**Background**

Press brake shops change punches several times a shift, and some beams have no air or oil supply. They need a double-sided quick clamp: an intermediate holder that hangs in a row under the upper beam and takes a punch facing forward or, less often, turned back to front. The operator stands in front and cannot reach behind. Yearly volume is 3,000.

**Goals**

- Clamp and free the front seat by one hand without a tool, with at most 100 N when greased.
- The rear seat may need a hand tool, worked from the front.
- Before bending starts, hold a 100 mm tall punch against 100 N sideways at its tip, also with a tang worn thin by 0.4 mm.
- A freed punch must hang, not fall, at up to 15 kg per holder. While one hand carries the punch, the other lets it out downward with at most 40 N.
- Bring neighbouring holders to the same height within 0.02 mm, over a range of at least 0.5 mm, without taking them down.
- Last 25,000 punch changes in oil mist and scale.

**Constraints**

- Bending load: 1,000 kN/m, 150 kN per holder.
- Clamping length 150 mm. Holders hang at 250 mm centres, so nothing may reach more than 125 mm from the middle.
- From the beam's bearing face to the punch shoulder: 100 mm, to match existing holders.
- Punches: Euro tang 13 x 30 mm, with a groove 3 mm deep from 4 to 12 mm above the shoulder. The bend line lies 7 mm behind the tang's back face.
- The beam's jaw grips the same 13 x 30 mm form. Its lip needs a groove 10 mm wide and 3 mm deep, from 6 to 16 mm above the bearing face.
- With a punch clamped, at most 60 mm in front of the bend line and 40 mm behind it, to clear bent flanges.
- Mass at most 7.5 kg, for lifting by one person.
- Factory cost aim: 220 euros.

# The design

Heights are measured up from the punch shoulder, and depths from the bend line, positive toward the operator.

**What the holder has to carry**

1. Three loads matter. The bending load is 150 kN straight up. The clamp only keeps an idle punch upright. The safety catch carries 15 kg, about 150 N. I keep these paths apart, so that the clamp never sees the bending load.

**One tongue for two punch directions**

2. The bend line is 7 mm behind the tang, whichever way the punch faces. A central tongue 14 mm thick therefore seats a tang on either side without moving the bend line. Its end bears on the punch shoulder. Grinding run-outs at its root and chamfers at its end each leave 13 mm, so the stress is 150,000 / (13 x 150) = 77 MPa.

3. Body, tongue and beam flange are one piece of 42CrMo4, so no screwed joint lies in the bending path. The main block is 40 mm deep, from +20 to -20.

**Height without taking the holder down**

4. Shims would mean lifting the holder off for every correction. A long wedge between beam and body can be tapped along in place. At 1.5 degrees, 26 mm of travel gives 0.68 mm of height, and 0.02 mm is a tap of about 0.8 mm. At 1 degree the same travel gives only 0.45 mm, below the 0.5 mm asked.

5. The wedge is 176 mm long, so it covers the 150 mm seat at both ends of travel. The slope's tangent, 0.026, is well below greased friction of about 0.1, so the load cannot drive it out. An M8 screw through a slot in the flange locks it, and the slot's ends stop it.

**A front clamp that forgives worn tangs**

6. The front plate rocks on two pivots 47.5 mm up. A cam lever lifts its top at 67 mm, and its nose presses the tang at 19.5 mm. The arms are 19.5 and 28 mm. A hinge pin along the plate at that height would cross the rear seat's screws, so the plate rocks on spherical washers under two M10 screws instead.

7. A rigid cam loses. A tang 0.4 mm thin moves the cam end by 0.4 x 19.5 / 28 = 0.28 mm, and a stiff clamp would then be slack. The cam runs on a sprung pad instead, on 18 disc springs in six sets of three. They are preloaded to about 3 kN and reach about 3.8 kN when a tang presses the pad in by 0.45 mm. Without preload that travel would give only about 1 kN.

8. The levers turn 3.8 kN into 3.8 x 19.5 / 28 = 2.6 kN at the tang. I estimate 2.1 kN after pivot friction, and 1.5 kN on a tang 0.4 mm thin. Tipping forward turns the punch about the tang's top: 1,500 x 10.5 / 130 = 121 N at the tip of a 100 mm punch.

9. The cam has 8 mm radius and 1.2 mm throw. The hardest point is about 40 degrees before its peak: 3.3 kN x (0.77 + 0.1 x 12.9 mm) = 6.8 N m, or about 80 N at 85 mm. The lever stops 10 degrees past the peak, where the springs hold it shut. It lies along the beam, which keeps the depth down.

10. Two return springs below the pivots reopen the nose. The land moves about 0.6 mm off the tang.

**A rear seat at the price of three screws**

11. A second lever with its own cam and spring pack would double the dearest mechanism. Placed back to back with the first, it would need a body 80 mm deep and add 40 x 48 x 150 mm of steel, 2.3 kg, for 8.9 kg in all. Cost and mass both decide for two M10 screws, worked from the front through holes in the front plate.

12. The screws thread into the rear plate. An M10 nut behind it, 8 mm high, would reach 42.5 mm, past the 40 mm limit. At 25 N m each screw pulls about 25 / (0.2 x 0.010) = 12.5 kN, and about half of the total reaches the tang.

**What holds the punch when a seat is opened**

13. At the front, a spring-loaded strip snaps 2.8 mm into the tang's groove. With the lever open the nose swings away by 0.8 mm there, and 2.0 mm stay engaged. A red tab draws the strip back. The four strip springs then push with about 21 N, and the tab's arms make that 16 to 20 N at the thumb before friction. Pressing the nose shut against the return springs would take roughly 70 N, so the nose stays open.

14. The rear plate has a fixed lip, 2.5 mm into the groove. Half a turn of both screws lets a punch slide out at the end. On these screws alone, the lip would be out of the groove after 2.5 / 1.5 = 1.7 turns, and a turn too many would drop the punch. A shoulder screw between them therefore stops the plate after 0.8 mm, however far they are slackened. That leaves 2.5 - 0.8 = 1.7 mm of lip in the groove, or 2.5 - 2 x 0.8 = 0.9 mm at one end if the plate stands askew, and 0.4 mm less on a thin tang. The stop screw's 7 mm hole leaves 14 x 143 mm of steel above the tongue, at 75 MPa.

15. To free a punch downward, both M10 screws are slackened by two and a half turns while it hangs. Then one hand carries it, and the other turns the stop screw back by four turns with a 3 mm T-handle key, which lets the plate move 3.75 mm. Afterwards the stop screw must be turned home until its shoulder seats on the plate, as it stops nothing while it is out. Segments must slide out at the end before it is touched, as those not in the hand would fall.

**Making 3,000 a year**

- Body: forged blank, quenched and tempered, milled all over. A solid block would weigh 6.1 kg for a finished body of about 3.2 kg, so forging serves the cost aim. The shape has open steps along its length. The tongue is induction hardened, and load and locating faces are ground.
- Front and rear plates: milled from quenched and tempered 42CrMo4 bar. Wearing edges are induction hardened and lands ground. Bevels are reached from one side. The front plate is laser-marked after blackening.
- Wedge: 42CrMo4, milled, hardened and tempered, ground on a sine fixture.
- Lever: 42CrMo4, one outline milled from flat bar, hardened through, eye ground.
- Cam pad: turned from 16MnCr5, case-hardened clear of its thread, ground.
- Spherical washers: turned from 42CrMo4, hardened, ends ground, because their length sets the jaw.
- Spacers: turned from C45 bar.
- Safety strip: 42CrMo4, milled, ledge induction hardened, flanks ground.
- Release tab: DC01 sheet, laser-cut, bent, drilled after bending, powder-coated.
- Coil springs: coiled with closed ends.
- Bought: screws, washers, 8 mm pull dowel for the lever, A20 disc springs, vinyl grip.

**Order of assembly**

1. Stack the discs on the pad's stem and put both in the body from the front. Press the pad down, and fit its washer and screw from the rear.
2. Put strip springs, strip and shoulder screws in the front plate, then the tab and its screw.
3. Pin the lever, lock the pin and push on the grip.
4. Lay in the front return springs, then fit the front plate, spherical washers and pivot screws.
5. Fit the rear springs, rear plate, spacers and rear screws, then the stop screw, hand-tight on its shoulder.
6. Fit the wedge with its washer and screw.
7. Check height, lever force and punch retention. Cam, pin, pad and spherical washers are greased as they go in.

**Check against the brief**

- Bending load 150 kN: to be tested. The tongue sees 77 MPa, but only about 4 mm of steel is left between the wedge's seat and the bore for the disc springs. The wedge's middle lies 6 mm behind the bend line, so its front edge may see about 100 MPa. Stress and fatigue in those 4 mm must be worked out before release; if they are too high, the bore must shrink or move down.
- Tangs, beam flange and 150 mm clamping length: met. Seats and flange are made for 13 x 30 mm, the flange's groove is 10 x 3 mm from 6 to 16 mm up, and the body is 150 mm long.
- 100 mm height: met, adjustable by 0.34 mm each way.
- Range of 0.5 mm: met, 0.68 mm. Matching within 0.02 mm: to be tested.
- Hand force 100 N: about 80 N greased, to be tested. A dry cam needs about 150 N, so it must be greased monthly.
- Side force 100 N: about 120 N with a thin tang, to be tested. At the rear, even the land's upper edge gives 12,500 x 3.5 / 130 = 337 N, to be tested too.
- Hanging punch, 15 kg: to be tested with a single punch, missed with segments. At the rear it relies on the stop screw having been turned home. It hangs about 1 mm low and must be seated by hand or by the first light press. One strip serves the whole length, so freeing one segment frees all, and those not in the hand fall. The front plate is therefore to be marked beside the tab (the mark isn't in the model yet): segments go in and out at the holder's end, one by one, through the 100 mm gap between holders (250 - 150). The tab and the stop screw are only for a punch that hangs alone, and the stop screw is turned home afterwards. This stays open: either each segment gets its own catch and the rear stop resets itself, or the buyer must agree to these rules.
- Release force 40 N: to be tested. At the rear, the stop screw's four turns need the key.
- Reach 125 mm: met, 105 mm at the grip and 101 mm at the wedge.
- Depth 60 and 40 mm: met, 53 and 34.5 mm.
- Tool-free front, rear worked from the front: met.
- Mass 7.5 kg: met, 6.6 kg.
- 25,000 changes: to be tested. Nothing is sealed against scale, so wipers or covers for cam, pad and pivots must be added before release.
- Cost 220 euros: not costed; pieces and assembly must be priced first. The screwed rear seat and the forged blank serve it.

design.py (build123d, millimetres) builds the pieces and their assembly, and ends with product, the parts list, where each made piece names the folder of its shop programs. Its other words: bodies: what moves as one, the first standing still; joins: how the copies of a body hold; joints: a tree, each at 0 in the pose drawn; after: joints that move first; holds_by: the pair that keeps a setting, or hand, or load; lifted: off the floor for this move; stops: copies that meet at the end of a range; followers: pushed along until they touch; springs: their two ends; order: each copy with the way it comes from, and how far; show: about six seconds of the product at work; stands: false if it is held, hung or bolted down; mounted: what a wall, door or bench holds; comes_out: pulls right out; part_of: the larger machine; yearly: how many are made in a year; spec: the ratings, loads, sizes and flows of such a product.

FILE: design.py
"""Holder frame: x runs from the beam toward the punch and is 0 at the tongue's end,
y runs along the beam from the middle, z runs from the bend line toward the operator."""
from math import acos, asin, atan2, cos, degrees, hypot, radians, sin, sqrt, tan

from build123d import *


M3, M4, M5, M6, M8, M10 = 3, 4, 5, 6, 8, 10  # ISO metric coarse threads

# Euro punch tang, 13 x 30. Its safety groove lies from 4 to 12 above the shoulder
TANG, TANG_H = 13, 30
SAFETY_X, SAFETY_W, SAFETY_DEPTH = -8, 8, 3

# Body. Its flange is a Euro tang for the beam's jaw; each side of its tongue is a Euro clamp seat.
LENGTH, WORKING_HEIGHT = 150, 100
HEIGHT = WORKING_HEIGHT + TANG_H
FACE = 20  # front and rear face
SEAT = 7  # locating faces of tongue and flange
LAND = SEAT + TANG  # both plates stand square on a tang, with their lands flat on it
TONGUE = 33.5
RUN_OUT_W, RUN_OUT = 3, 0.5  # for the grinding wheel, at the tongue's root
GROOVE_X, GROOVE_W, GROOVE_DEPTH = -111, 10, 3  # for the lip of the beam's jaw: wider and higher than a punch's
EDGE = 0.5
SLOPE_X, SLOPE = -81.5, 1.5  # the wedge's seat in the middle, and its angle
RECESS_X, RECESS_W, RECESS_L, RECESS_R, RECESS_DEPTH, RECESS_EDGE = -91.5, 21, 52, 4.5, 9, 1

# Wedge
WEDGE_W, WEDGE_T = 26, WORKING_HEIGHT + SLOPE_X
WEDGE_TRAVEL = 13  # to each side
WEDGE_L = LENGTH + 2 * WEDGE_TRAVEL
WEDGE_SLOT_W, WEDGE_SLOT_L = 9, 2 * WEDGE_TRAVEL + M8
WEDGE_SCREW_L, WASHER_T = 20, 1.6  # ISO 7089 M6 and M8
WEDGE_TOP = -WORKING_HEIGHT - RECESS_X  # from its screw

# Row of M10 screws: the outer pair carries the front plate, the inner pair draws the rear plate
ROW_X, PIVOT_Y, REAR_Y = -47.5, 48, 22
PIVOTS = [(ROW_X, side * PIVOT_Y) for side in (-1, 1)]
REAR_SCREWS = [(ROW_X, side * REAR_Y) for side in (-1, 1)]
HEAD_D, HEAD_H, HEAD_HOLE = 16, 10, 18  # ISO 4762
PIVOT_L, PIVOT_THREAD, PIVOT_CORE, PIVOT_DEPTH, REAR_L = 25, 20, 8.5, 24, 60
BALL_R, WASHER_RIM, WASHER_BORE, CONE_D = 10.5, 2, 10.5, 15.8  # spherical washer and its 90 degree seat
SLEEVE_D, SLEEVE_HOLE = 13, 14  # the pivot screw pulls the washer's sleeve tight on the body

# Front plate
PLATE_EDGE = 0.8
FRONT_IN, FRONT_OUT, FRONT_TOP = 22, 38.5, -78.5
CORNER_X, CORNER_Y = -63, 25  # ends of the sloping corners
FRONT_BEVEL_X, FRONT_BEVEL = -20.5, 17
LAND_X, LAND_EDGE = -22.5, 1.5
LAND_END, LAND_RELIEF = -18, 0.3  # the land bears on the middle of the tang's head; below it the nose stands clear
NOSE_IN = LAND + LAND_RELIEF
WINDOW_W, WINDOW_L = 12.4, 42
HEAD_Z = FRONT_OUT - HEAD_H
BALL_Z = HEAD_Z - WASHER_RIM + sqrt(BALL_R**2 - (HEAD_D / 2) ** 2)  # the plate rocks about this height
CONE_TIP = BALL_Z - BALL_R * sqrt(2)

# Rear plate: its heel and its land are ground in one plane
REAR_OUT, REAR_TOP, REAR_TIP = 34.5, -79.5, -3
REAR_BEVEL_X, REAR_BEVEL = -28, 20
HEEL_X, REAR_LAND_X, REAR_IN = -73.5, -27, LAND + 0.5  # the relief between them
LIP_X, LIP_Z, LIP_W, LIP_LEAD = SAFETY_X - SAFETY_W / 2 + 1, LAND - SAFETY_DEPTH + 0.5, 2.3, 1.2
REAR_HOLE = 10.5  # the body guides its screws, so that the slack plate stays square
REAR_PITCH, REAR_TURNS = 1.5, 2.5  # a half turn lets a punch slide along the lip, all of them and the stop screw's free it downward
REAR_STROKE = REAR_PITCH * REAR_TURNS

# Stop screw: its shoulder seats on the rear plate, and its head keeps the slack plate's lip in the groove
REAR_STOP, REAR_PLAY = (-41, 0), 0.8
STOP_D, STOP_L, STOP_THREAD, STOP_HEAD_D, STOP_HEAD_H = 6.5, 40, 9.5, 10, 4.5
STOP_PITCH, STOP_TURNS = 0.8, 4  # these turns let the plate back by its whole stroke
STOP_HOLE, STOP_SEAT_D, STOP_HEAD_HOLE = 7, 11, 12
STOP_HEAD_Z = STOP_L - REAR_IN

# Lever, about its pin. Cam, eye, pad and spherical washers run in MoS2 grease.
CAM_X, PIN_Z = -67, 30.5
PIN_D, PIN_L, PIN_DEPTH, PIN_THREAD, EYE_D = 8, 28, 30, 8, 8.05  # ISO 8735 dowel, drawn out by its M5 thread
PIN_LOCK, PIN_LOCK_L = (-56, 0), 4  # set screw on the pin
CAM_R, THROW, PAST_CENTRE, SWING = 8, 1.2, 10, 90
LEVER_W, LEVER_T, LEVER_OUT, LEVER_L = 12, 10, 20.5, 101
NECK_Y, STOP_Y, HEEL_Z, LEVER_R = 12, 27, 12, 6.5  # the flats that stop the lever on the plate, shut and open
CAM_CENTRE = (-THROW * sin(radians(PAST_CENTRE)), -THROW * cos(radians(PAST_CENTRE)))
GRIP_Y, GRIP_WALL, GRIP_END, GRIP_R = 41, 1.9, 4, 4.5
GRIP_SQUEEZE = 0.25

# Cam pad, guided at head and stem, on eighteen DIN 2093 A20 disc springs nested in threes
TAKE_UP, PAD_STROKE = 0.45, 0.8  # a tang presses the pad in by the first: 3 kN at rest, 3.8 kN there, 4.6 kN at its stop
PAD_Z = PIN_Z + CAM_CENTRE[1] - CAM_R + TAKE_UP
PAD_FACE, PAD_BOSS, PAD_HOLE, STEM_HOLE, PAD_PLAY = 9, 2, 23, 10, 0.04
DISC_D, DISC_BORE, DISC_SET_T, DISC_DISH, DISC_SETS = 20, 10.2, 3.3, 0.24, 6
PACK_HOLE, PACK_Z, PACK_H = 20.5, -7.5, DISC_SETS * (DISC_SET_T + DISC_DISH)
PAD_STOP_Z = PACK_Z + PACK_H - PAD_STROKE
STEM_Z, PAD_SCREW_HOLE = -11, 13  # a screw and washer, tight on the stem's end, hold the preload
PAD_SCREW_L, STEM_THREAD, STEM_CORE, STEM_DEPTH = 12, 12.5, 5, 15

# Springs that open the plates
RETURN_SPRING = dict(wire=1.4, outer=8, active_coils=7, free_length=22, fitted_length=17)
RETURN_X, RETURN_Y = -39.5, 64
FRONT_RETURNS = [(RETURN_X, side * RETURN_Y) for side in (-1, 1)]  # below the pivots: they rock the nose open
REAR_RETURNS = [(ROW_X, side * RETURN_Y) for side in (-1, 1)]  # in line with the screws: they lift the plate square
RETURN_HOLE, SPRING_SEAT, FRONT_POCKET_Z = 9, 1, 5.6
REAR_POCKET_Z = RETURN_SPRING["fitted_length"] - REAR_IN - SPRING_SEAT

# Safety strip: it enters the Euro tang's groove, and goes back flush with the land
STRIP_X, STRIP_W, STRIP_BACK, STRIP_STROKE = SAFETY_X, 6.8, 25, 2.8
STRIP_T, STRIP_LEAD = STRIP_BACK - LAND + STRIP_STROKE, STRIP_STROKE + LAND_RELIEF
CHANNEL_W, CHANNEL_Z = 7, STRIP_BACK + STRIP_STROKE
GUIDES = [(STRIP_X, y) for y in (-65, -35, 35, 65)]
GUIDE_HEAD_D, GUIDE_HEAD_H, GUIDE_BORE = 7, 3, 10
GUIDE_D, GUIDE_L, GUIDE_THREAD, GUIDE_HOLE = 4, 6, 5, 4.5
STRIP_SPRING = dict(wire=0.4, outer=4, active_coils=6, free_length=10.5, fitted_length=7.5)
STRIP_SPRINGS = [(STRIP_X, y) for y in (-50, -22, 22, 50)]
STRIP_SPRING_HOLE = 4.5
STRIP_POCKET_Z = STRIP_BACK - SPRING_SEAT + STRIP_SPRING["fitted_length"]

# Release tab: it rocks on its bend
TAB_W, TAB_T, TAB_R, TAB_BEND, TAB_CORNER = 24, 3, 2, 25, 3
TAB_X, TAB_FOOT, TAB_THUMB, TAB_EDGE = -15, 12.5, 14.5, 1.5
TAB_HOLE, TAB_SINK = 4.8, 9  # countersunk from below, so that the tab can tilt on its screw
TAB_SLOT_X, TAB_SLOT_W, TAB_SLOT_Z, TAB_SLOT_R = -32.5, 24.5, 32, 3.5
TAB_HEAD_D, TAB_HEAD_H, TAB_SCREW_L = 6.5, 2.4, TAB_SLOT_Z + TAB_T - STRIP_BACK

LOW = (Align.CENTER, Align.CENTER, Align.MIN)
HIGH = (Align.CENTER, Align.CENTER, Align.MAX)


def rise(y):
    """How far the wedge's seat has dropped toward the punch at y."""
    return y * tan(radians(SLOPE))


def at_height(places, z):
    return [(x, y, z) for x, y in places]


def make_body():
    with BuildPart() as body:
        with BuildSketch(Plane.XZ) as section:
            Polygon((0, -SEAT), (0, SEAT), (-TONGUE, SEAT), (-TONGUE, FACE), (-HEIGHT, FACE), (-HEIGHT, SEAT),
                    (RECESS_X, SEAT), (RECESS_X, -FACE), (-TONGUE, -FACE), (-TONGUE, -SEAT), align=None)
            chamfer([v for v in section.vertices() if v.X in (0, -HEIGHT) or (v.X, abs(v.Y)) == (-TONGUE, FACE)], EDGE)
            with Locations((GROOVE_X, FACE)):
                Rectangle(GROOVE_W, 2 * GROOVE_DEPTH, mode=Mode.SUBTRACT)
            with Locations(*[(RUN_OUT_W / 2 - TONGUE, side * (SEAT + RUN_OUT)) for side in (-1, 1)]):
                RectangleRounded(RUN_OUT_W, 4 * RUN_OUT, RUN_OUT, mode=Mode.SUBTRACT)
        extrude(amount=LENGTH / 2, both=True)
        with Locations(Location((SLOPE_X, 0, SEAT), (0, 0, -SLOPE))):  # the wedge's seat
            Box(WEDGE_T, WEDGE_L, 2 * FACE, align=(Align.MAX, Align.CENTER, Align.MAX), mode=Mode.SUBTRACT)
        with BuildSketch(Plane.XY.offset(FACE)), Locations((RECESS_X, 0)):
            RectangleRounded(RECESS_W, RECESS_L, RECESS_R)
        extrude(amount=-RECESS_DEPTH, mode=Mode.SUBTRACT)
        chamfer(body.edges(Select.LAST).group_by(Axis.Z)[-1], RECESS_EDGE)
        with BuildSketch(Plane.XY.offset(FACE)), Locations((RECESS_X, 0)):  # its ends stop the wedge's M8 screw
            SlotOverall(WEDGE_SLOT_L, WEDGE_SLOT_W, rotation=90 - SLOPE)
        extrude(amount=SEAT - FACE, mode=Mode.SUBTRACT)
        with Locations(*at_height(PIVOTS, FACE)):
            Cylinder(M10 / 2, PIVOT_THREAD, align=HIGH, mode=Mode.SUBTRACT)
            Cylinder(PIVOT_CORE / 2, PIVOT_DEPTH, align=HIGH, mode=Mode.SUBTRACT)
        with Locations(*REAR_SCREWS):
            Hole(REAR_HOLE / 2)
        with Locations((*REAR_STOP, FACE)):
            CounterBoreHole(STOP_HOLE / 2, STOP_SEAT_D / 2, FACE - STOP_HEAD_Z + REAR_PLAY)
        with Locations((CAM_X, 0, FACE)):  # for the pad and its disc springs
            CounterBoreHole(STEM_HOLE / 2, PACK_HOLE / 2, FACE - PACK_Z)
            Cylinder(PAD_HOLE / 2, FACE - PAD_STOP_Z, align=HIGH, mode=Mode.SUBTRACT)
        with Locations((CAM_X, 0, STEM_Z)):
            Cylinder(PAD_SCREW_HOLE / 2, FACE, align=HIGH, mode=Mode.SUBTRACT)
        with Locations(*at_height(FRONT_RETURNS, FRONT_POCKET_Z)):
            Cylinder(RETURN_HOLE / 2, FACE, align=LOW, mode=Mode.SUBTRACT)
        with Locations(*at_height(REAR_RETURNS, REAR_POCKET_Z)):
            Cylinder(RETURN_HOLE / 2, FACE, align=HIGH, mode=Mode.SUBTRACT)
    return body.part


def wedge_outline():
    end, seat = WEDGE_L / 2, WEDGE_TOP + WEDGE_T
    return [(WEDGE_TOP, -end), (seat - rise(end), -end), (seat + rise(end), end), (WEDGE_TOP, end)]


def wedge_section():
    with BuildSketch() as section:
        Polygon(*wedge_outline(), align=None)
        chamfer(section.vertices(), EDGE)
    return section.sketch


def make_wedge():
    with BuildPart() as wedge:
        extrude(wedge_section(), amount=-WEDGE_W)
        chamfer(wedge.edges().filter_by(Plane.XY), EDGE)
        Hole(M8 / 2)
    return wedge.part


def front_outline():
    end = LENGTH / 2
    return [(0, -end), (0, end), (CORNER_X, end), (FRONT_TOP, CORNER_Y), (FRONT_TOP, -CORNER_Y), (CORNER_X, -end)]


def nose(outer, start, angle, tip):
    """The outer side of a plate's section, from its chamfered tip to the start of its bevel."""
    x = tip - PLATE_EDGE * cos(radians(angle))
    z = outer - (x - start) * tan(radians(angle))
    return [(tip, z - (tip - x) * tan(radians(45 + angle))), (x, z), (start, outer)]


def outer_rim(plate):
    """The edges round a plate's outer face and along the ends of its bevel."""
    flat, bevel = plate.faces().filter_by(lambda f: f.normal_at().Z > 0.9).sort_by(Axis.X)
    return flat.edges().sort_by(Axis.X)[:-1] + bevel.edges().sort_by(Axis.X)[1:3]


def make_front_plate():
    with BuildPart() as plate:
        with BuildSketch(Plane.XZ) as section:
            Polygon((FRONT_TOP, FRONT_OUT), (FRONT_TOP, FRONT_IN), (LAND_X, FRONT_IN), (LAND_X, LAND), (0, LAND),
                    *nose(FRONT_OUT, FRONT_BEVEL_X, FRONT_BEVEL, 0), align=None)
            upper, lower = section.vertices().group_by(Axis.Y)[0].sort_by(Axis.X)
            chamfer(upper, LAND_EDGE)
            chamfer(section.vertices().sort_by_distance(lower)[0], PLATE_EDGE)
            with Locations((STRIP_X, CHANNEL_Z)):
                Rectangle(CHANNEL_W, CHANNEL_Z, align=(Align.CENTER, Align.MAX), mode=Mode.SUBTRACT)
        extrude(amount=LENGTH / 2, both=True)
        with BuildSketch():
            Polygon(*front_outline(), align=None)
        extrude(amount=FRONT_OUT, mode=Mode.INTERSECT)
        chamfer(outer_rim(plate), PLATE_EDGE)
        chamfer(plate.edges().group_by(Axis.Z)[0].filter_by(Axis.X), PLATE_EDGE)  # lead-ins for a punch that slides along
        with BuildSketch(Plane.XZ):  # the relief below the land
            Polygon((LAND_END, LAND), (0, LAND), (0, NOSE_IN), (LAND_END + LAND_RELIEF, NOSE_IN), align=None)
        extrude(amount=LENGTH / 2, both=True, mode=Mode.SUBTRACT)
        with BuildSketch(), Locations((CAM_X, 0)):
            SlotOverall(WINDOW_L, WINDOW_W, rotation=90)
        extrude(amount=FRONT_OUT, mode=Mode.SUBTRACT)
        with BuildSketch(Plane.XY.offset(TAB_SLOT_Z)):
            RectangleRounded(-2 * TAB_SLOT_X, TAB_SLOT_W, TAB_SLOT_R)
        extrude(amount=FRONT_OUT, mode=Mode.SUBTRACT)
        with Locations((*REAR_STOP, FRONT_OUT)):
            CounterSinkHole(STOP_HEAD_HOLE / 2, STOP_HEAD_HOLE / 2 + EDGE, counter_sink_angle=90)
        with Locations(*at_height(REAR_SCREWS, FRONT_OUT)):
            CounterSinkHole(HEAD_HOLE / 2, HEAD_HOLE / 2 + EDGE, counter_sink_angle=90)
        with Locations(*at_height(PIVOTS, FRONT_OUT)):
            CounterSinkHole(SLEEVE_HOLE / 2, HEAD_HOLE / 2 + EDGE, counter_sink_angle=90)
        with Locations(*at_height(PIVOTS, CONE_TIP + CONE_D / 2)):  # seats of the spherical washers
            Cylinder(HEAD_HOLE / 2, FRONT_OUT, align=LOW, mode=Mode.SUBTRACT)
            Cone(0, CONE_D / 2, CONE_D / 2, align=HIGH, mode=Mode.SUBTRACT)
        with Locations(*at_height(GUIDES, FRONT_OUT)):
            CounterBoreHole(GUIDE_HOLE / 2, GUIDE_BORE / 2, FRONT_OUT - STRIP_BACK - GUIDE_L)
        with Locations((STRIP_X, 0)):
            Hole(GUIDE_HOLE / 2)
        with Locations(*at_height(STRIP_SPRINGS, STRIP_POCKET_Z)):
            Cylinder(STRIP_SPRING_HOLE / 2, STRIP_POCKET_Z, align=HIGH, mode=Mode.SUBTRACT)
        with Locations(*at_height(FRONT_RETURNS, FRONT_IN)):
            Hole(RETURN_HOLE / 2, SPRING_SEAT)
        with Locations(Location((FRONT_TOP, 0, PIN_Z), (0, -90, 0))):  # reamed for the ISO 8735 dowel
            Hole(PIN_D / 2, PIN_DEPTH)
        with Locations((*PIN_LOCK, PIN_Z)):
            Cylinder(M4 / 2, PIN_Z, align=HIGH, mode=Mode.SUBTRACT)
    return plate.part


def make_rear_plate():
    ramp = REAR_TIP - LIP_X - LIP_W
    with BuildPart() as plate:
        with BuildSketch(Plane.XZ):
            Polygon((REAR_TOP, REAR_OUT), (REAR_TOP, LAND), (HEEL_X, LAND), (HEEL_X, REAR_IN), (REAR_LAND_X, REAR_IN),
                    (REAR_LAND_X + REAR_IN - LAND, LAND), (LIP_X, LAND), (LIP_X, LIP_Z), (LIP_X + LIP_W, LIP_Z), (REAR_TIP, LIP_Z + ramp),
                    *nose(REAR_OUT, REAR_BEVEL_X, REAR_BEVEL, REAR_TIP), align=None)
        extrude(amount=LENGTH / 2, both=True)
        chamfer(outer_rim(plate), PLATE_EDGE)
        chamfer(plate.edges().group_by(Axis.Z)[0].filter_by(Axis.X), LIP_LEAD)  # lead-ins for a punch that slides along
        with Locations(*REAR_SCREWS):
            Hole(M10 / 2)
        with Locations(REAR_STOP):
            Hole(M5 / 2)
        with Locations(*at_height(REAR_RETURNS, REAR_IN)):
            Hole(RETURN_HOLE / 2, SPRING_SEAT)
    return plate.part


def on_cam(point, side):
    """Where a line from a point of the lever's outline runs into the cam."""
    y, z = point[0] - CAM_CENTRE[0], point[1] - CAM_CENTRE[1]
    angle = atan2(z, y) + side * acos(CAM_R / hypot(y, z))
    return (CAM_CENTRE[0] + CAM_R * cos(angle), CAM_CENTRE[1] + CAM_R * sin(angle))


def lever_outline():
    """Drawn along the beam and outward. The heel's face lies on the plate when the lever is open."""
    stop, back = FRONT_OUT - PIN_Z, LEVER_OUT - LEVER_T
    neck, heel = (NECK_Y, stop), (stop, HEEL_Z)
    with BuildSketch() as outline:
        with BuildLine():
            arm = Polyline(on_cam(neck, -1), neck, (STOP_Y, stop), (STOP_Y + 2 * (back - stop), back),
                           (LEVER_L, back), (LEVER_L, LEVER_OUT), (stop, LEVER_OUT), heel, on_cam(heel, 1))
            ThreePointArc(arm @ 1, (CAM_CENTRE[0], CAM_CENTRE[1] - CAM_R), arm @ 0)
        make_face()
        fillet([v for v in outline.vertices() if (v.X, v.Y) in (neck, heel) or (v.Y == back and v.X < LEVER_L)], LEVER_R)
        fillet(outline.vertices().group_by(Axis.X)[-1], 1)
    return outline.sketch


def make_lever():
    with BuildPart() as lever:
        extrude(lever_outline(), amount=LEVER_W / 2, both=True)
        Hole(EYE_D / 2)
    return lever.part


def make_grip():
    with BuildPart() as grip:
        with BuildSketch():
            RectangleRounded(LEVER_W + 2 * GRIP_WALL, LEVER_T + 2 * GRIP_WALL, GRIP_R)
        extrude(amount=LEVER_L - GRIP_Y + GRIP_END)
        fillet(grip.edges().group_by(Axis.Z)[-1], GRIP_END)
        Box(LEVER_W - 2 * GRIP_SQUEEZE, LEVER_T - 2 * GRIP_SQUEEZE, LEVER_L - GRIP_Y, align=LOW, mode=Mode.SUBTRACT)
    return grip.part


def pad_profile():
    """Radius and height from the face that the cam runs on."""
    face, head, stem = PAD_FACE / 2, (PAD_HOLE - PAD_PLAY) / 2, (STEM_HOLE - PAD_PLAY) / 2
    back, end = PACK_Z + PACK_H - PAD_Z, STEM_Z - PAD_Z
    return [(0, 0), (face, 0), (face + PAD_BOSS, -PAD_BOSS), (head - EDGE, -PAD_BOSS), (head, -PAD_BOSS - EDGE), (head, back),
            (stem, back), (stem, end + EDGE), (stem - EDGE, end), (0, end)]


def make_cam_pad():
    with BuildPart() as pad:
        with BuildSketch(Plane.XZ) as section:
            Polygon(*pad_profile(), align=None)
            fillet(section.vertices().sort_by_distance(pad_profile()[6])[0], EDGE)
        revolve()
        with Locations((0, 0, STEM_Z - PAD_Z)):
            Cylinder(M6 / 2, STEM_THREAD, align=LOW, mode=Mode.SUBTRACT)
            Cylinder(STEM_CORE / 2, STEM_DEPTH, align=LOW, mode=Mode.SUBTRACT)
    return pad.part


def make_spherical_washer():
    with BuildPart() as washer:
        with Locations((0, 0, BALL_Z - HEAD_Z)):
            Sphere(BALL_R)
        Cylinder(HEAD_D / 2, BALL_R, align=HIGH, mode=Mode.INTERSECT)
        Cylinder(SLEEVE_D / 2, HEAD_Z - FACE, align=HIGH)
        CounterSinkHole(WASHER_BORE / 2, WASHER_BORE / 2 + EDGE, counter_sink_angle=90)  # clears the fillet under the screw's head
    return washer.part


def make_spacer():
    with BuildPart() as spacer:
        Cylinder(HEAD_D / 2, HEAD_Z - FACE, align=HIGH)
        chamfer(spacer.edges().filter_by(GeomType.CIRCLE).group_by(Axis.Z)[-1], EDGE)
        CounterSinkHole(WASHER_BORE / 2, WASHER_BORE / 2 + EDGE, counter_sink_angle=90)
    return spacer.part


def make_safety_strip():
    with BuildPart() as strip:
        Box(STRIP_W, LENGTH, STRIP_T, align=HIGH)
        chamfer(strip.edges().group_by(Axis.Z)[0].sort_by(Axis.X)[1:], STRIP_LEAD)  # lead-ins from below and from the ends
        with Locations((0, 0), *[(0, y) for _, y in GUIDES]):
            Hole(M3 / 2)
        with Locations(*[(0, y) for _, y in STRIP_SPRINGS]):
            Hole(STRIP_SPRING_HOLE / 2, SPRING_SEAT)
    return strip.part


def make_release_tab():
    """Origin: under the start of the bend."""
    with BuildPart() as tab:
        with BuildSketch(Plane.XZ):
            with BuildLine():
                foot = Line((TAB_FOOT, TAB_T / 2), (0, TAB_T / 2))
                bend = JernArc(foot @ 1, foot % 1, TAB_R + TAB_T / 2, -TAB_BEND)
                Line(bend @ 1, bend @ 1 + bend % 1 * TAB_THUMB)
            trace(line_width=TAB_T)
        extrude(amount=TAB_W / 2, both=True)
        fillet(tab.faces().sort_by(Axis.X)[0].edges().sort_by(SortBy.LENGTH)[:2], TAB_CORNER)
        chamfer(tab.faces().sort_by(Axis.X)[-1].edges().sort_by(Axis.Z)[-1], TAB_EDGE)
        with Locations(Location((STRIP_X - TAB_X, 0), FLIP)):
            CounterSinkHole(TAB_HOLE / 2, TAB_SINK / 2, counter_sink_angle=90)
    return tab.part


def make_ring(outer, bore, height):
    with BuildPart() as ring:
        Cylinder(outer / 2, height, align=LOW)
        Hole(bore / 2)
    return ring.part


def make_spring(wire, outer, fitted_length, **_):
    return make_ring(outer, outer - 2 * wire, fitted_length)


def make_return_spring():
    return make_spring(**RETURN_SPRING)


def make_strip_spring():
    return make_spring(**STRIP_SPRING)


def make_disc_spring_pack():
    inner, outer, step = DISC_BORE / 2, DISC_D / 2, DISC_SET_T + DISC_DISH
    with BuildPart() as pack:
        with BuildSketch(Plane.XZ):
            for k in range(DISC_SETS):
                z, way = (k + k % 2) * step, (-1) ** k
                nest = [(outer - EDGE, 0), (outer, 0), (outer, DISC_SET_T), (inner + EDGE, step), (inner, step), (inner, DISC_DISH)]
                Polygon(*[(r, z + way * h) for r, h in nest[::way]], align=None)
        revolve()
    return pack.part


def make_socket_screw(d, length, key, head_d=0, head_h=0, shoulder=(0, 0)):
    with BuildPart() as screw:
        Cylinder(d / 2, length, align=HIGH)
        chamfer(screw.edges().group_by(Axis.Z)[0], 0.06 * d)
        if head_h:
            Cylinder(head_d / 2, head_h, align=LOW)
            chamfer(screw.edges().group_by(Axis.Z)[-1], 0.09 * head_h)
        if shoulder[0]:
            Cylinder(shoulder[0] / 2, shoulder[1], align=HIGH)
        with BuildSketch(Plane.XY.offset(head_h)):
            RegularPolygon(key / 2, 6, major_radius=False)
        extrude(amount=-0.65 * key, mode=Mode.SUBTRACT)
    return screw.part


def make_tab_screw():
    with BuildPart() as screw:
        Cylinder(TAB_HEAD_D / 2, TAB_HEAD_H, align=LOW)
        fillet(screw.edges().group_by(Axis.Z)[-1], 1.6)
        Cylinder(GUIDE_D / 2, TAB_SCREW_L, align=HIGH)
        Cylinder(M3 / 2, TAB_SCREW_L + GUIDE_THREAD, align=HIGH)
        with Locations((0, 0, TAB_HEAD_H)), PolarLocations(0, 2, angular_range=180):
            Box(3, 0.7, 1.5, align=HIGH, mode=Mode.SUBTRACT)
    return screw.part


def make_lever_pin():
    with BuildPart() as pin:
        Cylinder(PIN_D / 2, PIN_L, align=LOW)
        chamfer(pin.edges().filter_by(GeomType.CIRCLE), 0.8)
        Cylinder(M5 / 2, PIN_THREAD, align=LOW, mode=Mode.SUBTRACT)
    return pin.part


def rock(swing, rim):
    """How far the nose of the empty clamp is tipped in, with the cam on the near (-1) or far (1) rim of the pad's face."""
    y, z = THROW * sin(radians(swing - PAST_CENTRE)), THROW * cos(radians(swing - PAST_CENTRE))
    arm, pad = ROW_X - CAM_X + rim * sqrt((PAD_FACE / 2) ** 2 - y**2), BALL_Z - PAD_Z
    return degrees(asin((BALL_Z - PIN_Z + z + CAM_R) / hypot(arm, pad)) - atan2(pad, arm))


STANDING = Location((0, 0, LENGTH / 2), (90, 0, 0))  # the holder frame in the product's
SHUT = rock(0, -1)  # with no punch in it, the shut plate tips past square by the pad's take-up
TIPPED = Location((ROW_X, 0, BALL_Z), (0, SHUT, 0)) * Location((-ROW_X, 0, -BALL_Z))
FLIP = (180, 0, 0)
WEDGE_SCREW = (RECESS_X + rise(WEDGE_TRAVEL), WEDGE_TRAVEL)
RECESS_Z = FACE - RECESS_DEPTH


def place(x=0, y=0, z=0, turn=(0, 0, 0)):
    return STANDING * Location((x, y, z), turn)


def on_plate(x=0, y=0, z=0, turn=(0, 0, 0)):
    return STANDING * TIPPED * Location((x, y, z), turn)


def point(x, y, z, frame=place):
    return list(frame(x, y, z).position)


if __name__ == "__main__":
    pivot_screw = make_socket_screw(M10, PIVOT_L, 8, HEAD_D, HEAD_H)
    rear_screw = make_socket_screw(M10, REAR_L, 8, HEAD_D, HEAD_H)
    guide_screw = make_socket_screw(M3, GUIDE_L + GUIDE_THREAD, 2.5, GUIDE_HEAD_D, GUIDE_HEAD_H, (GUIDE_D, GUIDE_L))
    stop_screw = make_socket_screw(M5, STOP_L + STOP_THREAD, 3, STOP_HEAD_D, STOP_HEAD_H, (STOP_D, STOP_L))
    washer, spacer = make_spherical_washer(), make_spacer()
    return_spring, strip_spring = make_return_spring(), make_strip_spring()
    assembly = Compound(children=[
        place() * make_body(),  # Body-1
        place(*WEDGE_SCREW, SEAT) * make_wedge(),  # Wedge-1
        place(*WEDGE_SCREW, RECESS_Z) * make_ring(16, 8.4, WASHER_T),  # Wedge washer-1
        place(*WEDGE_SCREW, RECESS_Z + WASHER_T) * make_socket_screw(M8, WEDGE_SCREW_L, 6, 13, 8),  # Wedge screw-1
        place(CAM_X, 0, PAD_Z) * make_cam_pad(),  # Cam pad-1
        place(CAM_X, 0, PACK_Z) * make_disc_spring_pack(),  # Disc spring pack-1
        place(CAM_X, 0, STEM_Z, FLIP) * make_ring(12, 6.4, WASHER_T),  # Pad washer-1
        place(CAM_X, 0, STEM_Z - WASHER_T, FLIP) * make_socket_screw(M6, PAD_SCREW_L, 5, 10, 6),  # Pad screw-1
        on_plate() * make_front_plate(),  # Front plate-1
        *[place(*at, HEAD_Z) * washer for at in PIVOTS],  # Spherical washer
        *[place(*at, HEAD_Z) * pivot_screw for at in PIVOTS],  # Pivot screw
        *[place(*at, FRONT_POCKET_Z) * return_spring for at in FRONT_RETURNS],  # Return spring
        on_plate(CAM_X, 0, PIN_Z, (0, 90, 90)) * make_lever(),  # Lever-1
        on_plate(FRONT_TOP, 0, PIN_Z, (0, 90, 0)) * make_lever_pin(),  # Lever pin-1
        on_plate(*PIN_LOCK, PIN_Z - PIN_D / 2 - PIN_LOCK_L, FLIP) * make_socket_screw(M4, PIN_LOCK_L, 2),  # Pin lock screw-1
        on_plate(CAM_X, GRIP_Y, PIN_Z + LEVER_OUT - LEVER_T / 2, (-90, 0, 0)) * make_grip(),  # Grip-1
        on_plate(STRIP_X, 0, STRIP_BACK) * make_safety_strip(),  # Safety strip-1
        *[on_plate(*at, STRIP_BACK + GUIDE_L) * guide_screw for at in GUIDES],  # Guide screw
        *[on_plate(*at, STRIP_BACK - SPRING_SEAT) * strip_spring for at in STRIP_SPRINGS],  # Strip spring
        on_plate(TAB_X, 0, TAB_SLOT_Z) * make_release_tab(),  # Release tab-1
        on_plate(STRIP_X, 0, TAB_SLOT_Z + TAB_T) * make_tab_screw(),  # Tab screw-1
        place(turn=FLIP) * make_rear_plate(),  # Rear plate-1
        *[place(*at, REAR_POCKET_Z, FLIP) * return_spring for at in REAR_RETURNS],  # Return spring
        *[place(*at, HEAD_Z) * spacer for at in REAR_SCREWS],  # Spacer
        *[place(*at, HEAD_Z) * rear_screw for at in REAR_SCREWS],  # Rear screw
        place(*REAR_STOP, STOP_HEAD_Z) * stop_screw,  # Stop screw-1
    ])


def copies(name, *numbers):
    return [f"{name}-{n}" for n in numbers]


def made(folder, material, finish="blackened steel", **more):
    return {"folder": folder, "material": material, "finish": finish, **more}


def bought(name, finish="blackened steel", **more):
    return {"bought": name, "finish": finish, **more}


def shoulder_screw(head, length):
    thread = {"male": True, "d": M3, "pitch": 0.5, "from": [0, 0, -length], "to": [0, 0, -length - GUIDE_THREAD]}
    return bought(f"{head} shoulder screw {GUIDE_D} x {length}, M3", material="steel", grams=1.7, threads=[thread])


ALLOY = "alloy steel 42CrMo4"
FRONT, BACK, UP, DOWN, TO_PUNCH, TO_BEAM = [0, -1, 0], [0, 1, 0], [0, 0, 1], [0, 0, -1], [1, 0, 0], [-1, 0, 0]
ALONG_SLOPE = [sin(radians(SLOPE)), 0, cos(radians(SLOPE))]
OUTWARD, TO_NOSE = [sin(radians(SHUT)), -cos(radians(SHUT)), 0], [cos(radians(SHUT)), sin(radians(SHUT)), 0]  # of the front plate
INWARD, TO_TOP = [-v for v in OUTWARD], [-v for v in TO_NOSE]
PEAK, OPEN = SHUT - rock(PAST_CENTRE, -1), SHUT - rock(SWING, 1)
TAB_ROCK, TAB_AXIS = 15.4, TAB_SLOT_Z + TAB_T + 0.9  # the tab has no pin: it rolls and slides on its bend
STRIP_SCREWS = ["Tab screw-1", *copies("Guide screw", 1, 2, 3, 4)]

product = {
    "name": "Double-sided press brake quick clamp",
    "yearly": 3000,
    "part_of": "press brake",
    "stands": False,
    "mounted": ["Body-1"],
    "pieces": {
        "Body": made("body", ALLOY),
        "Wedge": made("wedge", ALLOY, "steel"),
        "Front plate": made("front_plate", ALLOY),
        "Rear plate": made("rear_plate", ALLOY),
        "Lever": made("lever", ALLOY),
        "Cam pad": made("cam_pad", "case-hardening steel 16MnCr5", "steel"),
        "Spherical washer": made("spherical_washer", ALLOY),
        "Spacer": made("spacer", "steel C45"),
        "Safety strip": made("safety_strip", ALLOY, "steel"),
        "Release tab": made("release_tab", "steel DC01", "#b02c24 paint"),
        "Return spring": made("return_spring", "spring steel", "steel"),
        "Strip spring": made("strip_spring", "spring steel", "steel"),
        "Pivot screw": bought(f"ISO4762 M10x{PIVOT_L}"),
        "Rear screw": bought(f"ISO4762 M10x{REAR_L}"),
        "Stop screw": bought(f"socket head shoulder screw {STOP_D} x {STOP_L}, M5", material="steel", grams=14.5, threads=[
            {"male": True, "d": M5, "pitch": STOP_PITCH, "from": [0, 0, -STOP_L], "to": [0, 0, -STOP_L - STOP_THREAD]}]),
        "Pad screw": bought(f"ISO4762 M6x{PAD_SCREW_L}"),
        "Pad washer": bought("ISO7089 M6"),  # 300 HV
        "Wedge screw": bought(f"ISO4762 M8x{WEDGE_SCREW_L}"),
        "Wedge washer": bought("ISO7089 M8"),  # 300 HV, as it bridges the slot
        "Lever pin": bought(f"hardened pull dowel ISO 8735 {PIN_D} x {PIN_L} with air flat", "steel", material="bearing steel 100Cr6", grams=10),
        "Pin lock screw": bought(f"ISO4026 M4x{PIN_LOCK_L}"),
        "Tab screw": shoulder_screw("pan head", TAB_SCREW_L),
        "Guide screw": shoulder_screw("socket head", GUIDE_L),
        "Grip": bought(f"dip-moulded push-on vinyl grip for {LEVER_W} x {LEVER_T} flat bar", "#c8280f plastic", material="TPE", grams=8),
        "Disc spring pack": bought("disc springs DIN 2093 A20, 6 sets of 3, free length 22.5, 2950 N fitted", material="spring steel", grams=36),
    },
    "bodies": {
        "body": ["Body-1"],  # the spacers lie loose when their screws are slack
        "pad": ["Cam pad-1", "Pad washer-1", "Pad screw-1"],
        "front plate": ["Front plate-1", "Lever pin-1", "Pin lock screw-1"],
        "lever": ["Lever-1", "Grip-1"],
        "strip": ["Safety strip-1", *STRIP_SCREWS],
        "tab": ["Release tab-1"],
        "rear plate": ["Rear plate-1"],
        "rear screw 1": ["Rear screw-1"],
        "rear screw 2": ["Rear screw-2"],
        "stop screw": ["Stop screw-1"],
        "wedge": ["Wedge-1", "Wedge washer-1"],
        "wedge screw": ["Wedge screw-1"],
    },
    "joins": [
        ["Grip-1", "Lever-1", "press"],  # warmed and stretched on
        *[[screw, "Body-1", "glue"] for screw in copies("Pivot screw", 1, 2)],  # 30 N m; thread locker, here and on the small screws
        ["Pad screw-1", "Cam pad-1", "glue"],
        ["Pin lock screw-1", "Front plate-1", "glue"],
        *[[screw, "Safety strip-1", "glue"] for screw in STRIP_SCREWS],
    ],
    "joints": [
        # A tang holds the plate square, at SHUT; it goes below 0 only while the cam of an empty clamp passes its peak.
        {"name": "rock", "type": "hinge", "on": "body", "moves": "front plate", "at": point(ROW_X, 0, BALL_Z), "axis": DOWN, "range": [PEAK, OPEN]},
        {"name": "lever", "type": "hinge", "on": "front plate", "moves": "lever", "at": point(CAM_X, 0, PIN_Z, on_plate), "axis": TO_NOSE,
         "range": [0, SWING], "holds_by": ["Lever-1", "Cam pad-1"]},
        # The pad gives way only on a tang.
        {"name": "pad", "type": "slide", "on": "body", "moves": "pad", "at": point(CAM_X, 0, PAD_Z), "axis": BACK, "range": [0, PAD_STROKE]},
        {"name": "tab", "type": "hinge", "on": "front plate", "moves": "tab", "at": point(TAB_X, 0, TAB_AXIS, on_plate), "axis": DOWN,
         "range": [0, TAB_ROCK]},
        {"name": "strip", "type": "slide", "on": "front plate", "moves": "strip", "at": point(STRIP_X, 0, STRIP_BACK, on_plate), "axis": OUTWARD,
         "range": [0, STRIP_STROKE]},
        {"name": "rear plate", "type": "slide", "on": "body", "moves": "rear plate", "at": point(ROW_X, 0, -FACE), "axis": BACK,
         "range": [0, REAR_STROKE], "after": {**{f"rear screw {n}": 360 * REAR_TURNS for n in (1, 2)}, "stop screw": 360 * STOP_TURNS},
         "holds_by": ["Rear screw-1", "Spacer-1"]},
        *[{"name": f"rear screw {n}", "type": "screw", "on": "rear plate", "moves": f"rear screw {n}", "at": point(*at, HEAD_Z), "axis": FRONT,
           "pitch": REAR_PITCH, "range": [0, 8 * 360], "comes_out": True} for n, at in enumerate(REAR_SCREWS, 1)],
        {"name": "stop screw", "type": "screw", "on": "rear plate", "moves": "stop screw", "at": point(*REAR_STOP, STOP_HEAD_Z), "axis": FRONT,
         "pitch": STOP_PITCH, "range": [0, 12 * 360], "comes_out": True},
        # The wedge is set with the holder hanging from the beam, not lifted by hand
        {"name": "wedge", "type": "slide", "on": "body", "moves": "wedge", "at": point(*WEDGE_SCREW, SEAT), "axis": ALONG_SLOPE,
         "range": [-2 * WEDGE_TRAVEL, 0], "after": {"wedge screw": 90}, "holds_by": ["Wedge washer-1", "Body-1"], "lifted": True},
        {"name": "wedge screw", "type": "screw", "on": "wedge", "moves": "wedge screw", "at": point(*WEDGE_SCREW, SEAT), "axis": FRONT,
         "pitch": 1.25, "range": [0, 12 * 360], "comes_out": True},
    ],
    "followers": [
        {"joint": "rock", "between": ["Lever-1", "Cam pad-1"], "toward": 1},
        {"joint": "strip", "between": ["Tab screw-1", "Release tab-1"], "toward": -1},
    ],
    "stops": [
        {"joint": "lever", "at": 0, "between": ["Lever-1", "Front plate-1"]},
        {"joint": "lever", "at": SWING, "between": ["Lever-1", "Front plate-1"]},
        {"joint": "pad", "at": 0, "between": ["Pad washer-1", "Body-1"]},
        {"joint": "pad", "at": PAD_STROKE, "between": ["Cam pad-1", "Body-1"]},
        {"joint": "tab", "at": 0, "between": ["Release tab-1", "Front plate-1"]},
        {"joint": "tab", "at": TAB_ROCK, "between": ["Release tab-1", "Tab screw-1"]},  # once the strip has bottomed in its channel
        {"joint": "strip", "at": 0, "between": ["Guide screw-1", "Front plate-1"]},
        {"joint": "strip", "at": STRIP_STROKE, "between": ["Safety strip-1", "Front plate-1"]},
        {"joint": "rear plate", "at": 0, "between": ["Rear plate-1", "Body-1"]},
        {"joint": "rear plate", "at": REAR_STROKE, "between": ["Rear screw-1", "Spacer-1"]},  # with the screws slackened by REAR_TURNS
        {"joint": "wedge", "at": 0, "between": ["Wedge screw-1", "Body-1"]},
        {"joint": "wedge", "at": -2 * WEDGE_TRAVEL, "between": ["Wedge screw-1", "Body-1"]},
    ],
    "springs": [
        {"copy": "Disc spring pack-1", "from": ["body", point(CAM_X, 0, PACK_Z)], "to": ["pad", point(CAM_X, 0, PACK_Z + PACK_H)]},
        *[{"copy": f"Return spring-{n}", "from": ["body", point(*at, FRONT_POCKET_Z)], "to": ["front plate", point(*at, FRONT_IN + SPRING_SEAT, on_plate)]}
          for n, at in enumerate(FRONT_RETURNS, 1)],
        *[{"copy": f"Return spring-{n}", "from": ["body", point(*at, REAR_POCKET_Z)], "to": ["rear plate", point(*at, -REAR_IN - SPRING_SEAT)]}
          for n, at in enumerate(REAR_RETURNS, 3)],
        *[{"copy": f"Strip spring-{n}", "from": ["strip", point(*at, STRIP_BACK - SPRING_SEAT, on_plate)],
           "to": ["front plate", point(*at, STRIP_POCKET_Z, on_plate)]} for n, at in enumerate(STRIP_SPRINGS, 1)],
    ],
    "order": [
        {"put": ["Body-1"]},
        {"group": "pad", "steps": [{"put": ["Cam pad-1"]}, {"put": ["Disc spring pack-1"], "from": BACK, "travel": 30}]},
        {"put": ["@pad"], "from": FRONT, "travel": 35},
        {"put": ["Pad washer-1"], "from": BACK, "travel": 15},
        {"put": ["Pad screw-1"], "from": BACK, "travel": 25},
        {"put": copies("Return spring", 1, 2), "from": FRONT, "travel": 20},
        {"group": "front", "steps": [
            {"put": ["Front plate-1"]},
            {"put": copies("Strip spring", 1, 2, 3, 4), "from": INWARD, "travel": 15},
            {"put": ["Safety strip-1"], "from": INWARD, "travel": 15},
            {"put": copies("Guide screw", 1, 2, 3, 4), "from": OUTWARD, "travel": 20},
            {"put": ["Release tab-1"], "from": OUTWARD, "travel": 15},
            {"put": ["Tab screw-1"], "from": OUTWARD, "travel": 25},
            {"put": ["Lever-1"], "from": OUTWARD, "travel": 25},
            {"put": ["Lever pin-1"], "from": TO_TOP, "travel": 35},
            {"put": ["Pin lock screw-1"], "from": INWARD, "travel": 10},
            {"put": ["Grip-1"], "from": UP, "travel": 65},
        ]},
        {"put": ["@front"], "from": FRONT, "travel": 20},
        {"put": copies("Spherical washer", 1, 2), "from": FRONT, "travel": 20},
        {"put": copies("Pivot screw", 1, 2), "from": FRONT, "travel": 45},
        {"put": copies("Return spring", 3, 4), "from": BACK, "travel": 20},
        {"put": ["Rear plate-1"], "from": BACK, "travel": 20},
        {"put": copies("Spacer", 1, 2), "from": FRONT, "travel": 25},
        {"put": copies("Rear screw", 1, 2), "from": FRONT, "travel": 75},
        {"put": ["Stop screw-1"], "from": FRONT, "travel": 75},
        {"put": ["Wedge-1"], "from": TO_BEAM, "travel": 55},
        {"put": ["Wedge washer-1"], "from": FRONT, "travel": 20},
        {"put": ["Wedge screw-1"], "from": FRONT, "travel": 35},
    ],
    "show": [
        {"move": {"lever": SWING}, "seconds": 1.5},
        {"move": {"tab": TAB_ROCK}, "seconds": 0.6},
        {"move": {"tab": 0}, "seconds": 0.6},
        {"move": {"lever": 0}, "seconds": 1.5},
        {"move": {"wedge screw": 90}, "seconds": 0.4},
        {"move": {"wedge": -6}, "seconds": 0.6},
        {"move": {"wedge": 0}, "seconds": 0.6},
        {"move": {"wedge screw": 0}, "seconds": 0.4},
    ],
    "spec": {
        "size": [HEIGHT, 88, 180],
        "grams": 6600,
        "mates": [
            ["Body-1", "Euro clamp", point(0, 0, SEAT), TO_PUNCH],
            ["Body-1", "Euro clamp", point(0, 0, -SEAT), TO_PUNCH],
            ["Body-1", "Euro punch", point(-WORKING_HEIGHT, 0, SEAT), TO_BEAM],
        ],
        "work": [{"drive": "lever", "by": "hand", "out": "rock", "travel": 3, "newtons": 2100 * 30}],  # 2.1 kN on the tang, up to 30 from the pivots
        "loads": [
            {"on": "Wedge-1", "newtons": 150000, "way": TO_PUNCH, "at": point(-WORKING_HEIGHT, 0, 0)},
            {"on": "Front plate-1", "newtons": 3500, "way": OUTWARD, "at": point(LAND_X + 2, 0, LAND, on_plate)},
            {"on": "Rear plate-1", "newtons": 15000, "way": BACK, "at": point(REAR_LAND_X + 1, 0, -LAND)},  # 25 N m on each screw
            {"on": "Safety strip-1", "newtons": 200, "way": TO_PUNCH, "at": point(STRIP_X - STRIP_W / 2, 0, STRIP_BACK - STRIP_T, on_plate)},
            {"joint": "lever", "newtons": 150},
        ],
    },
}
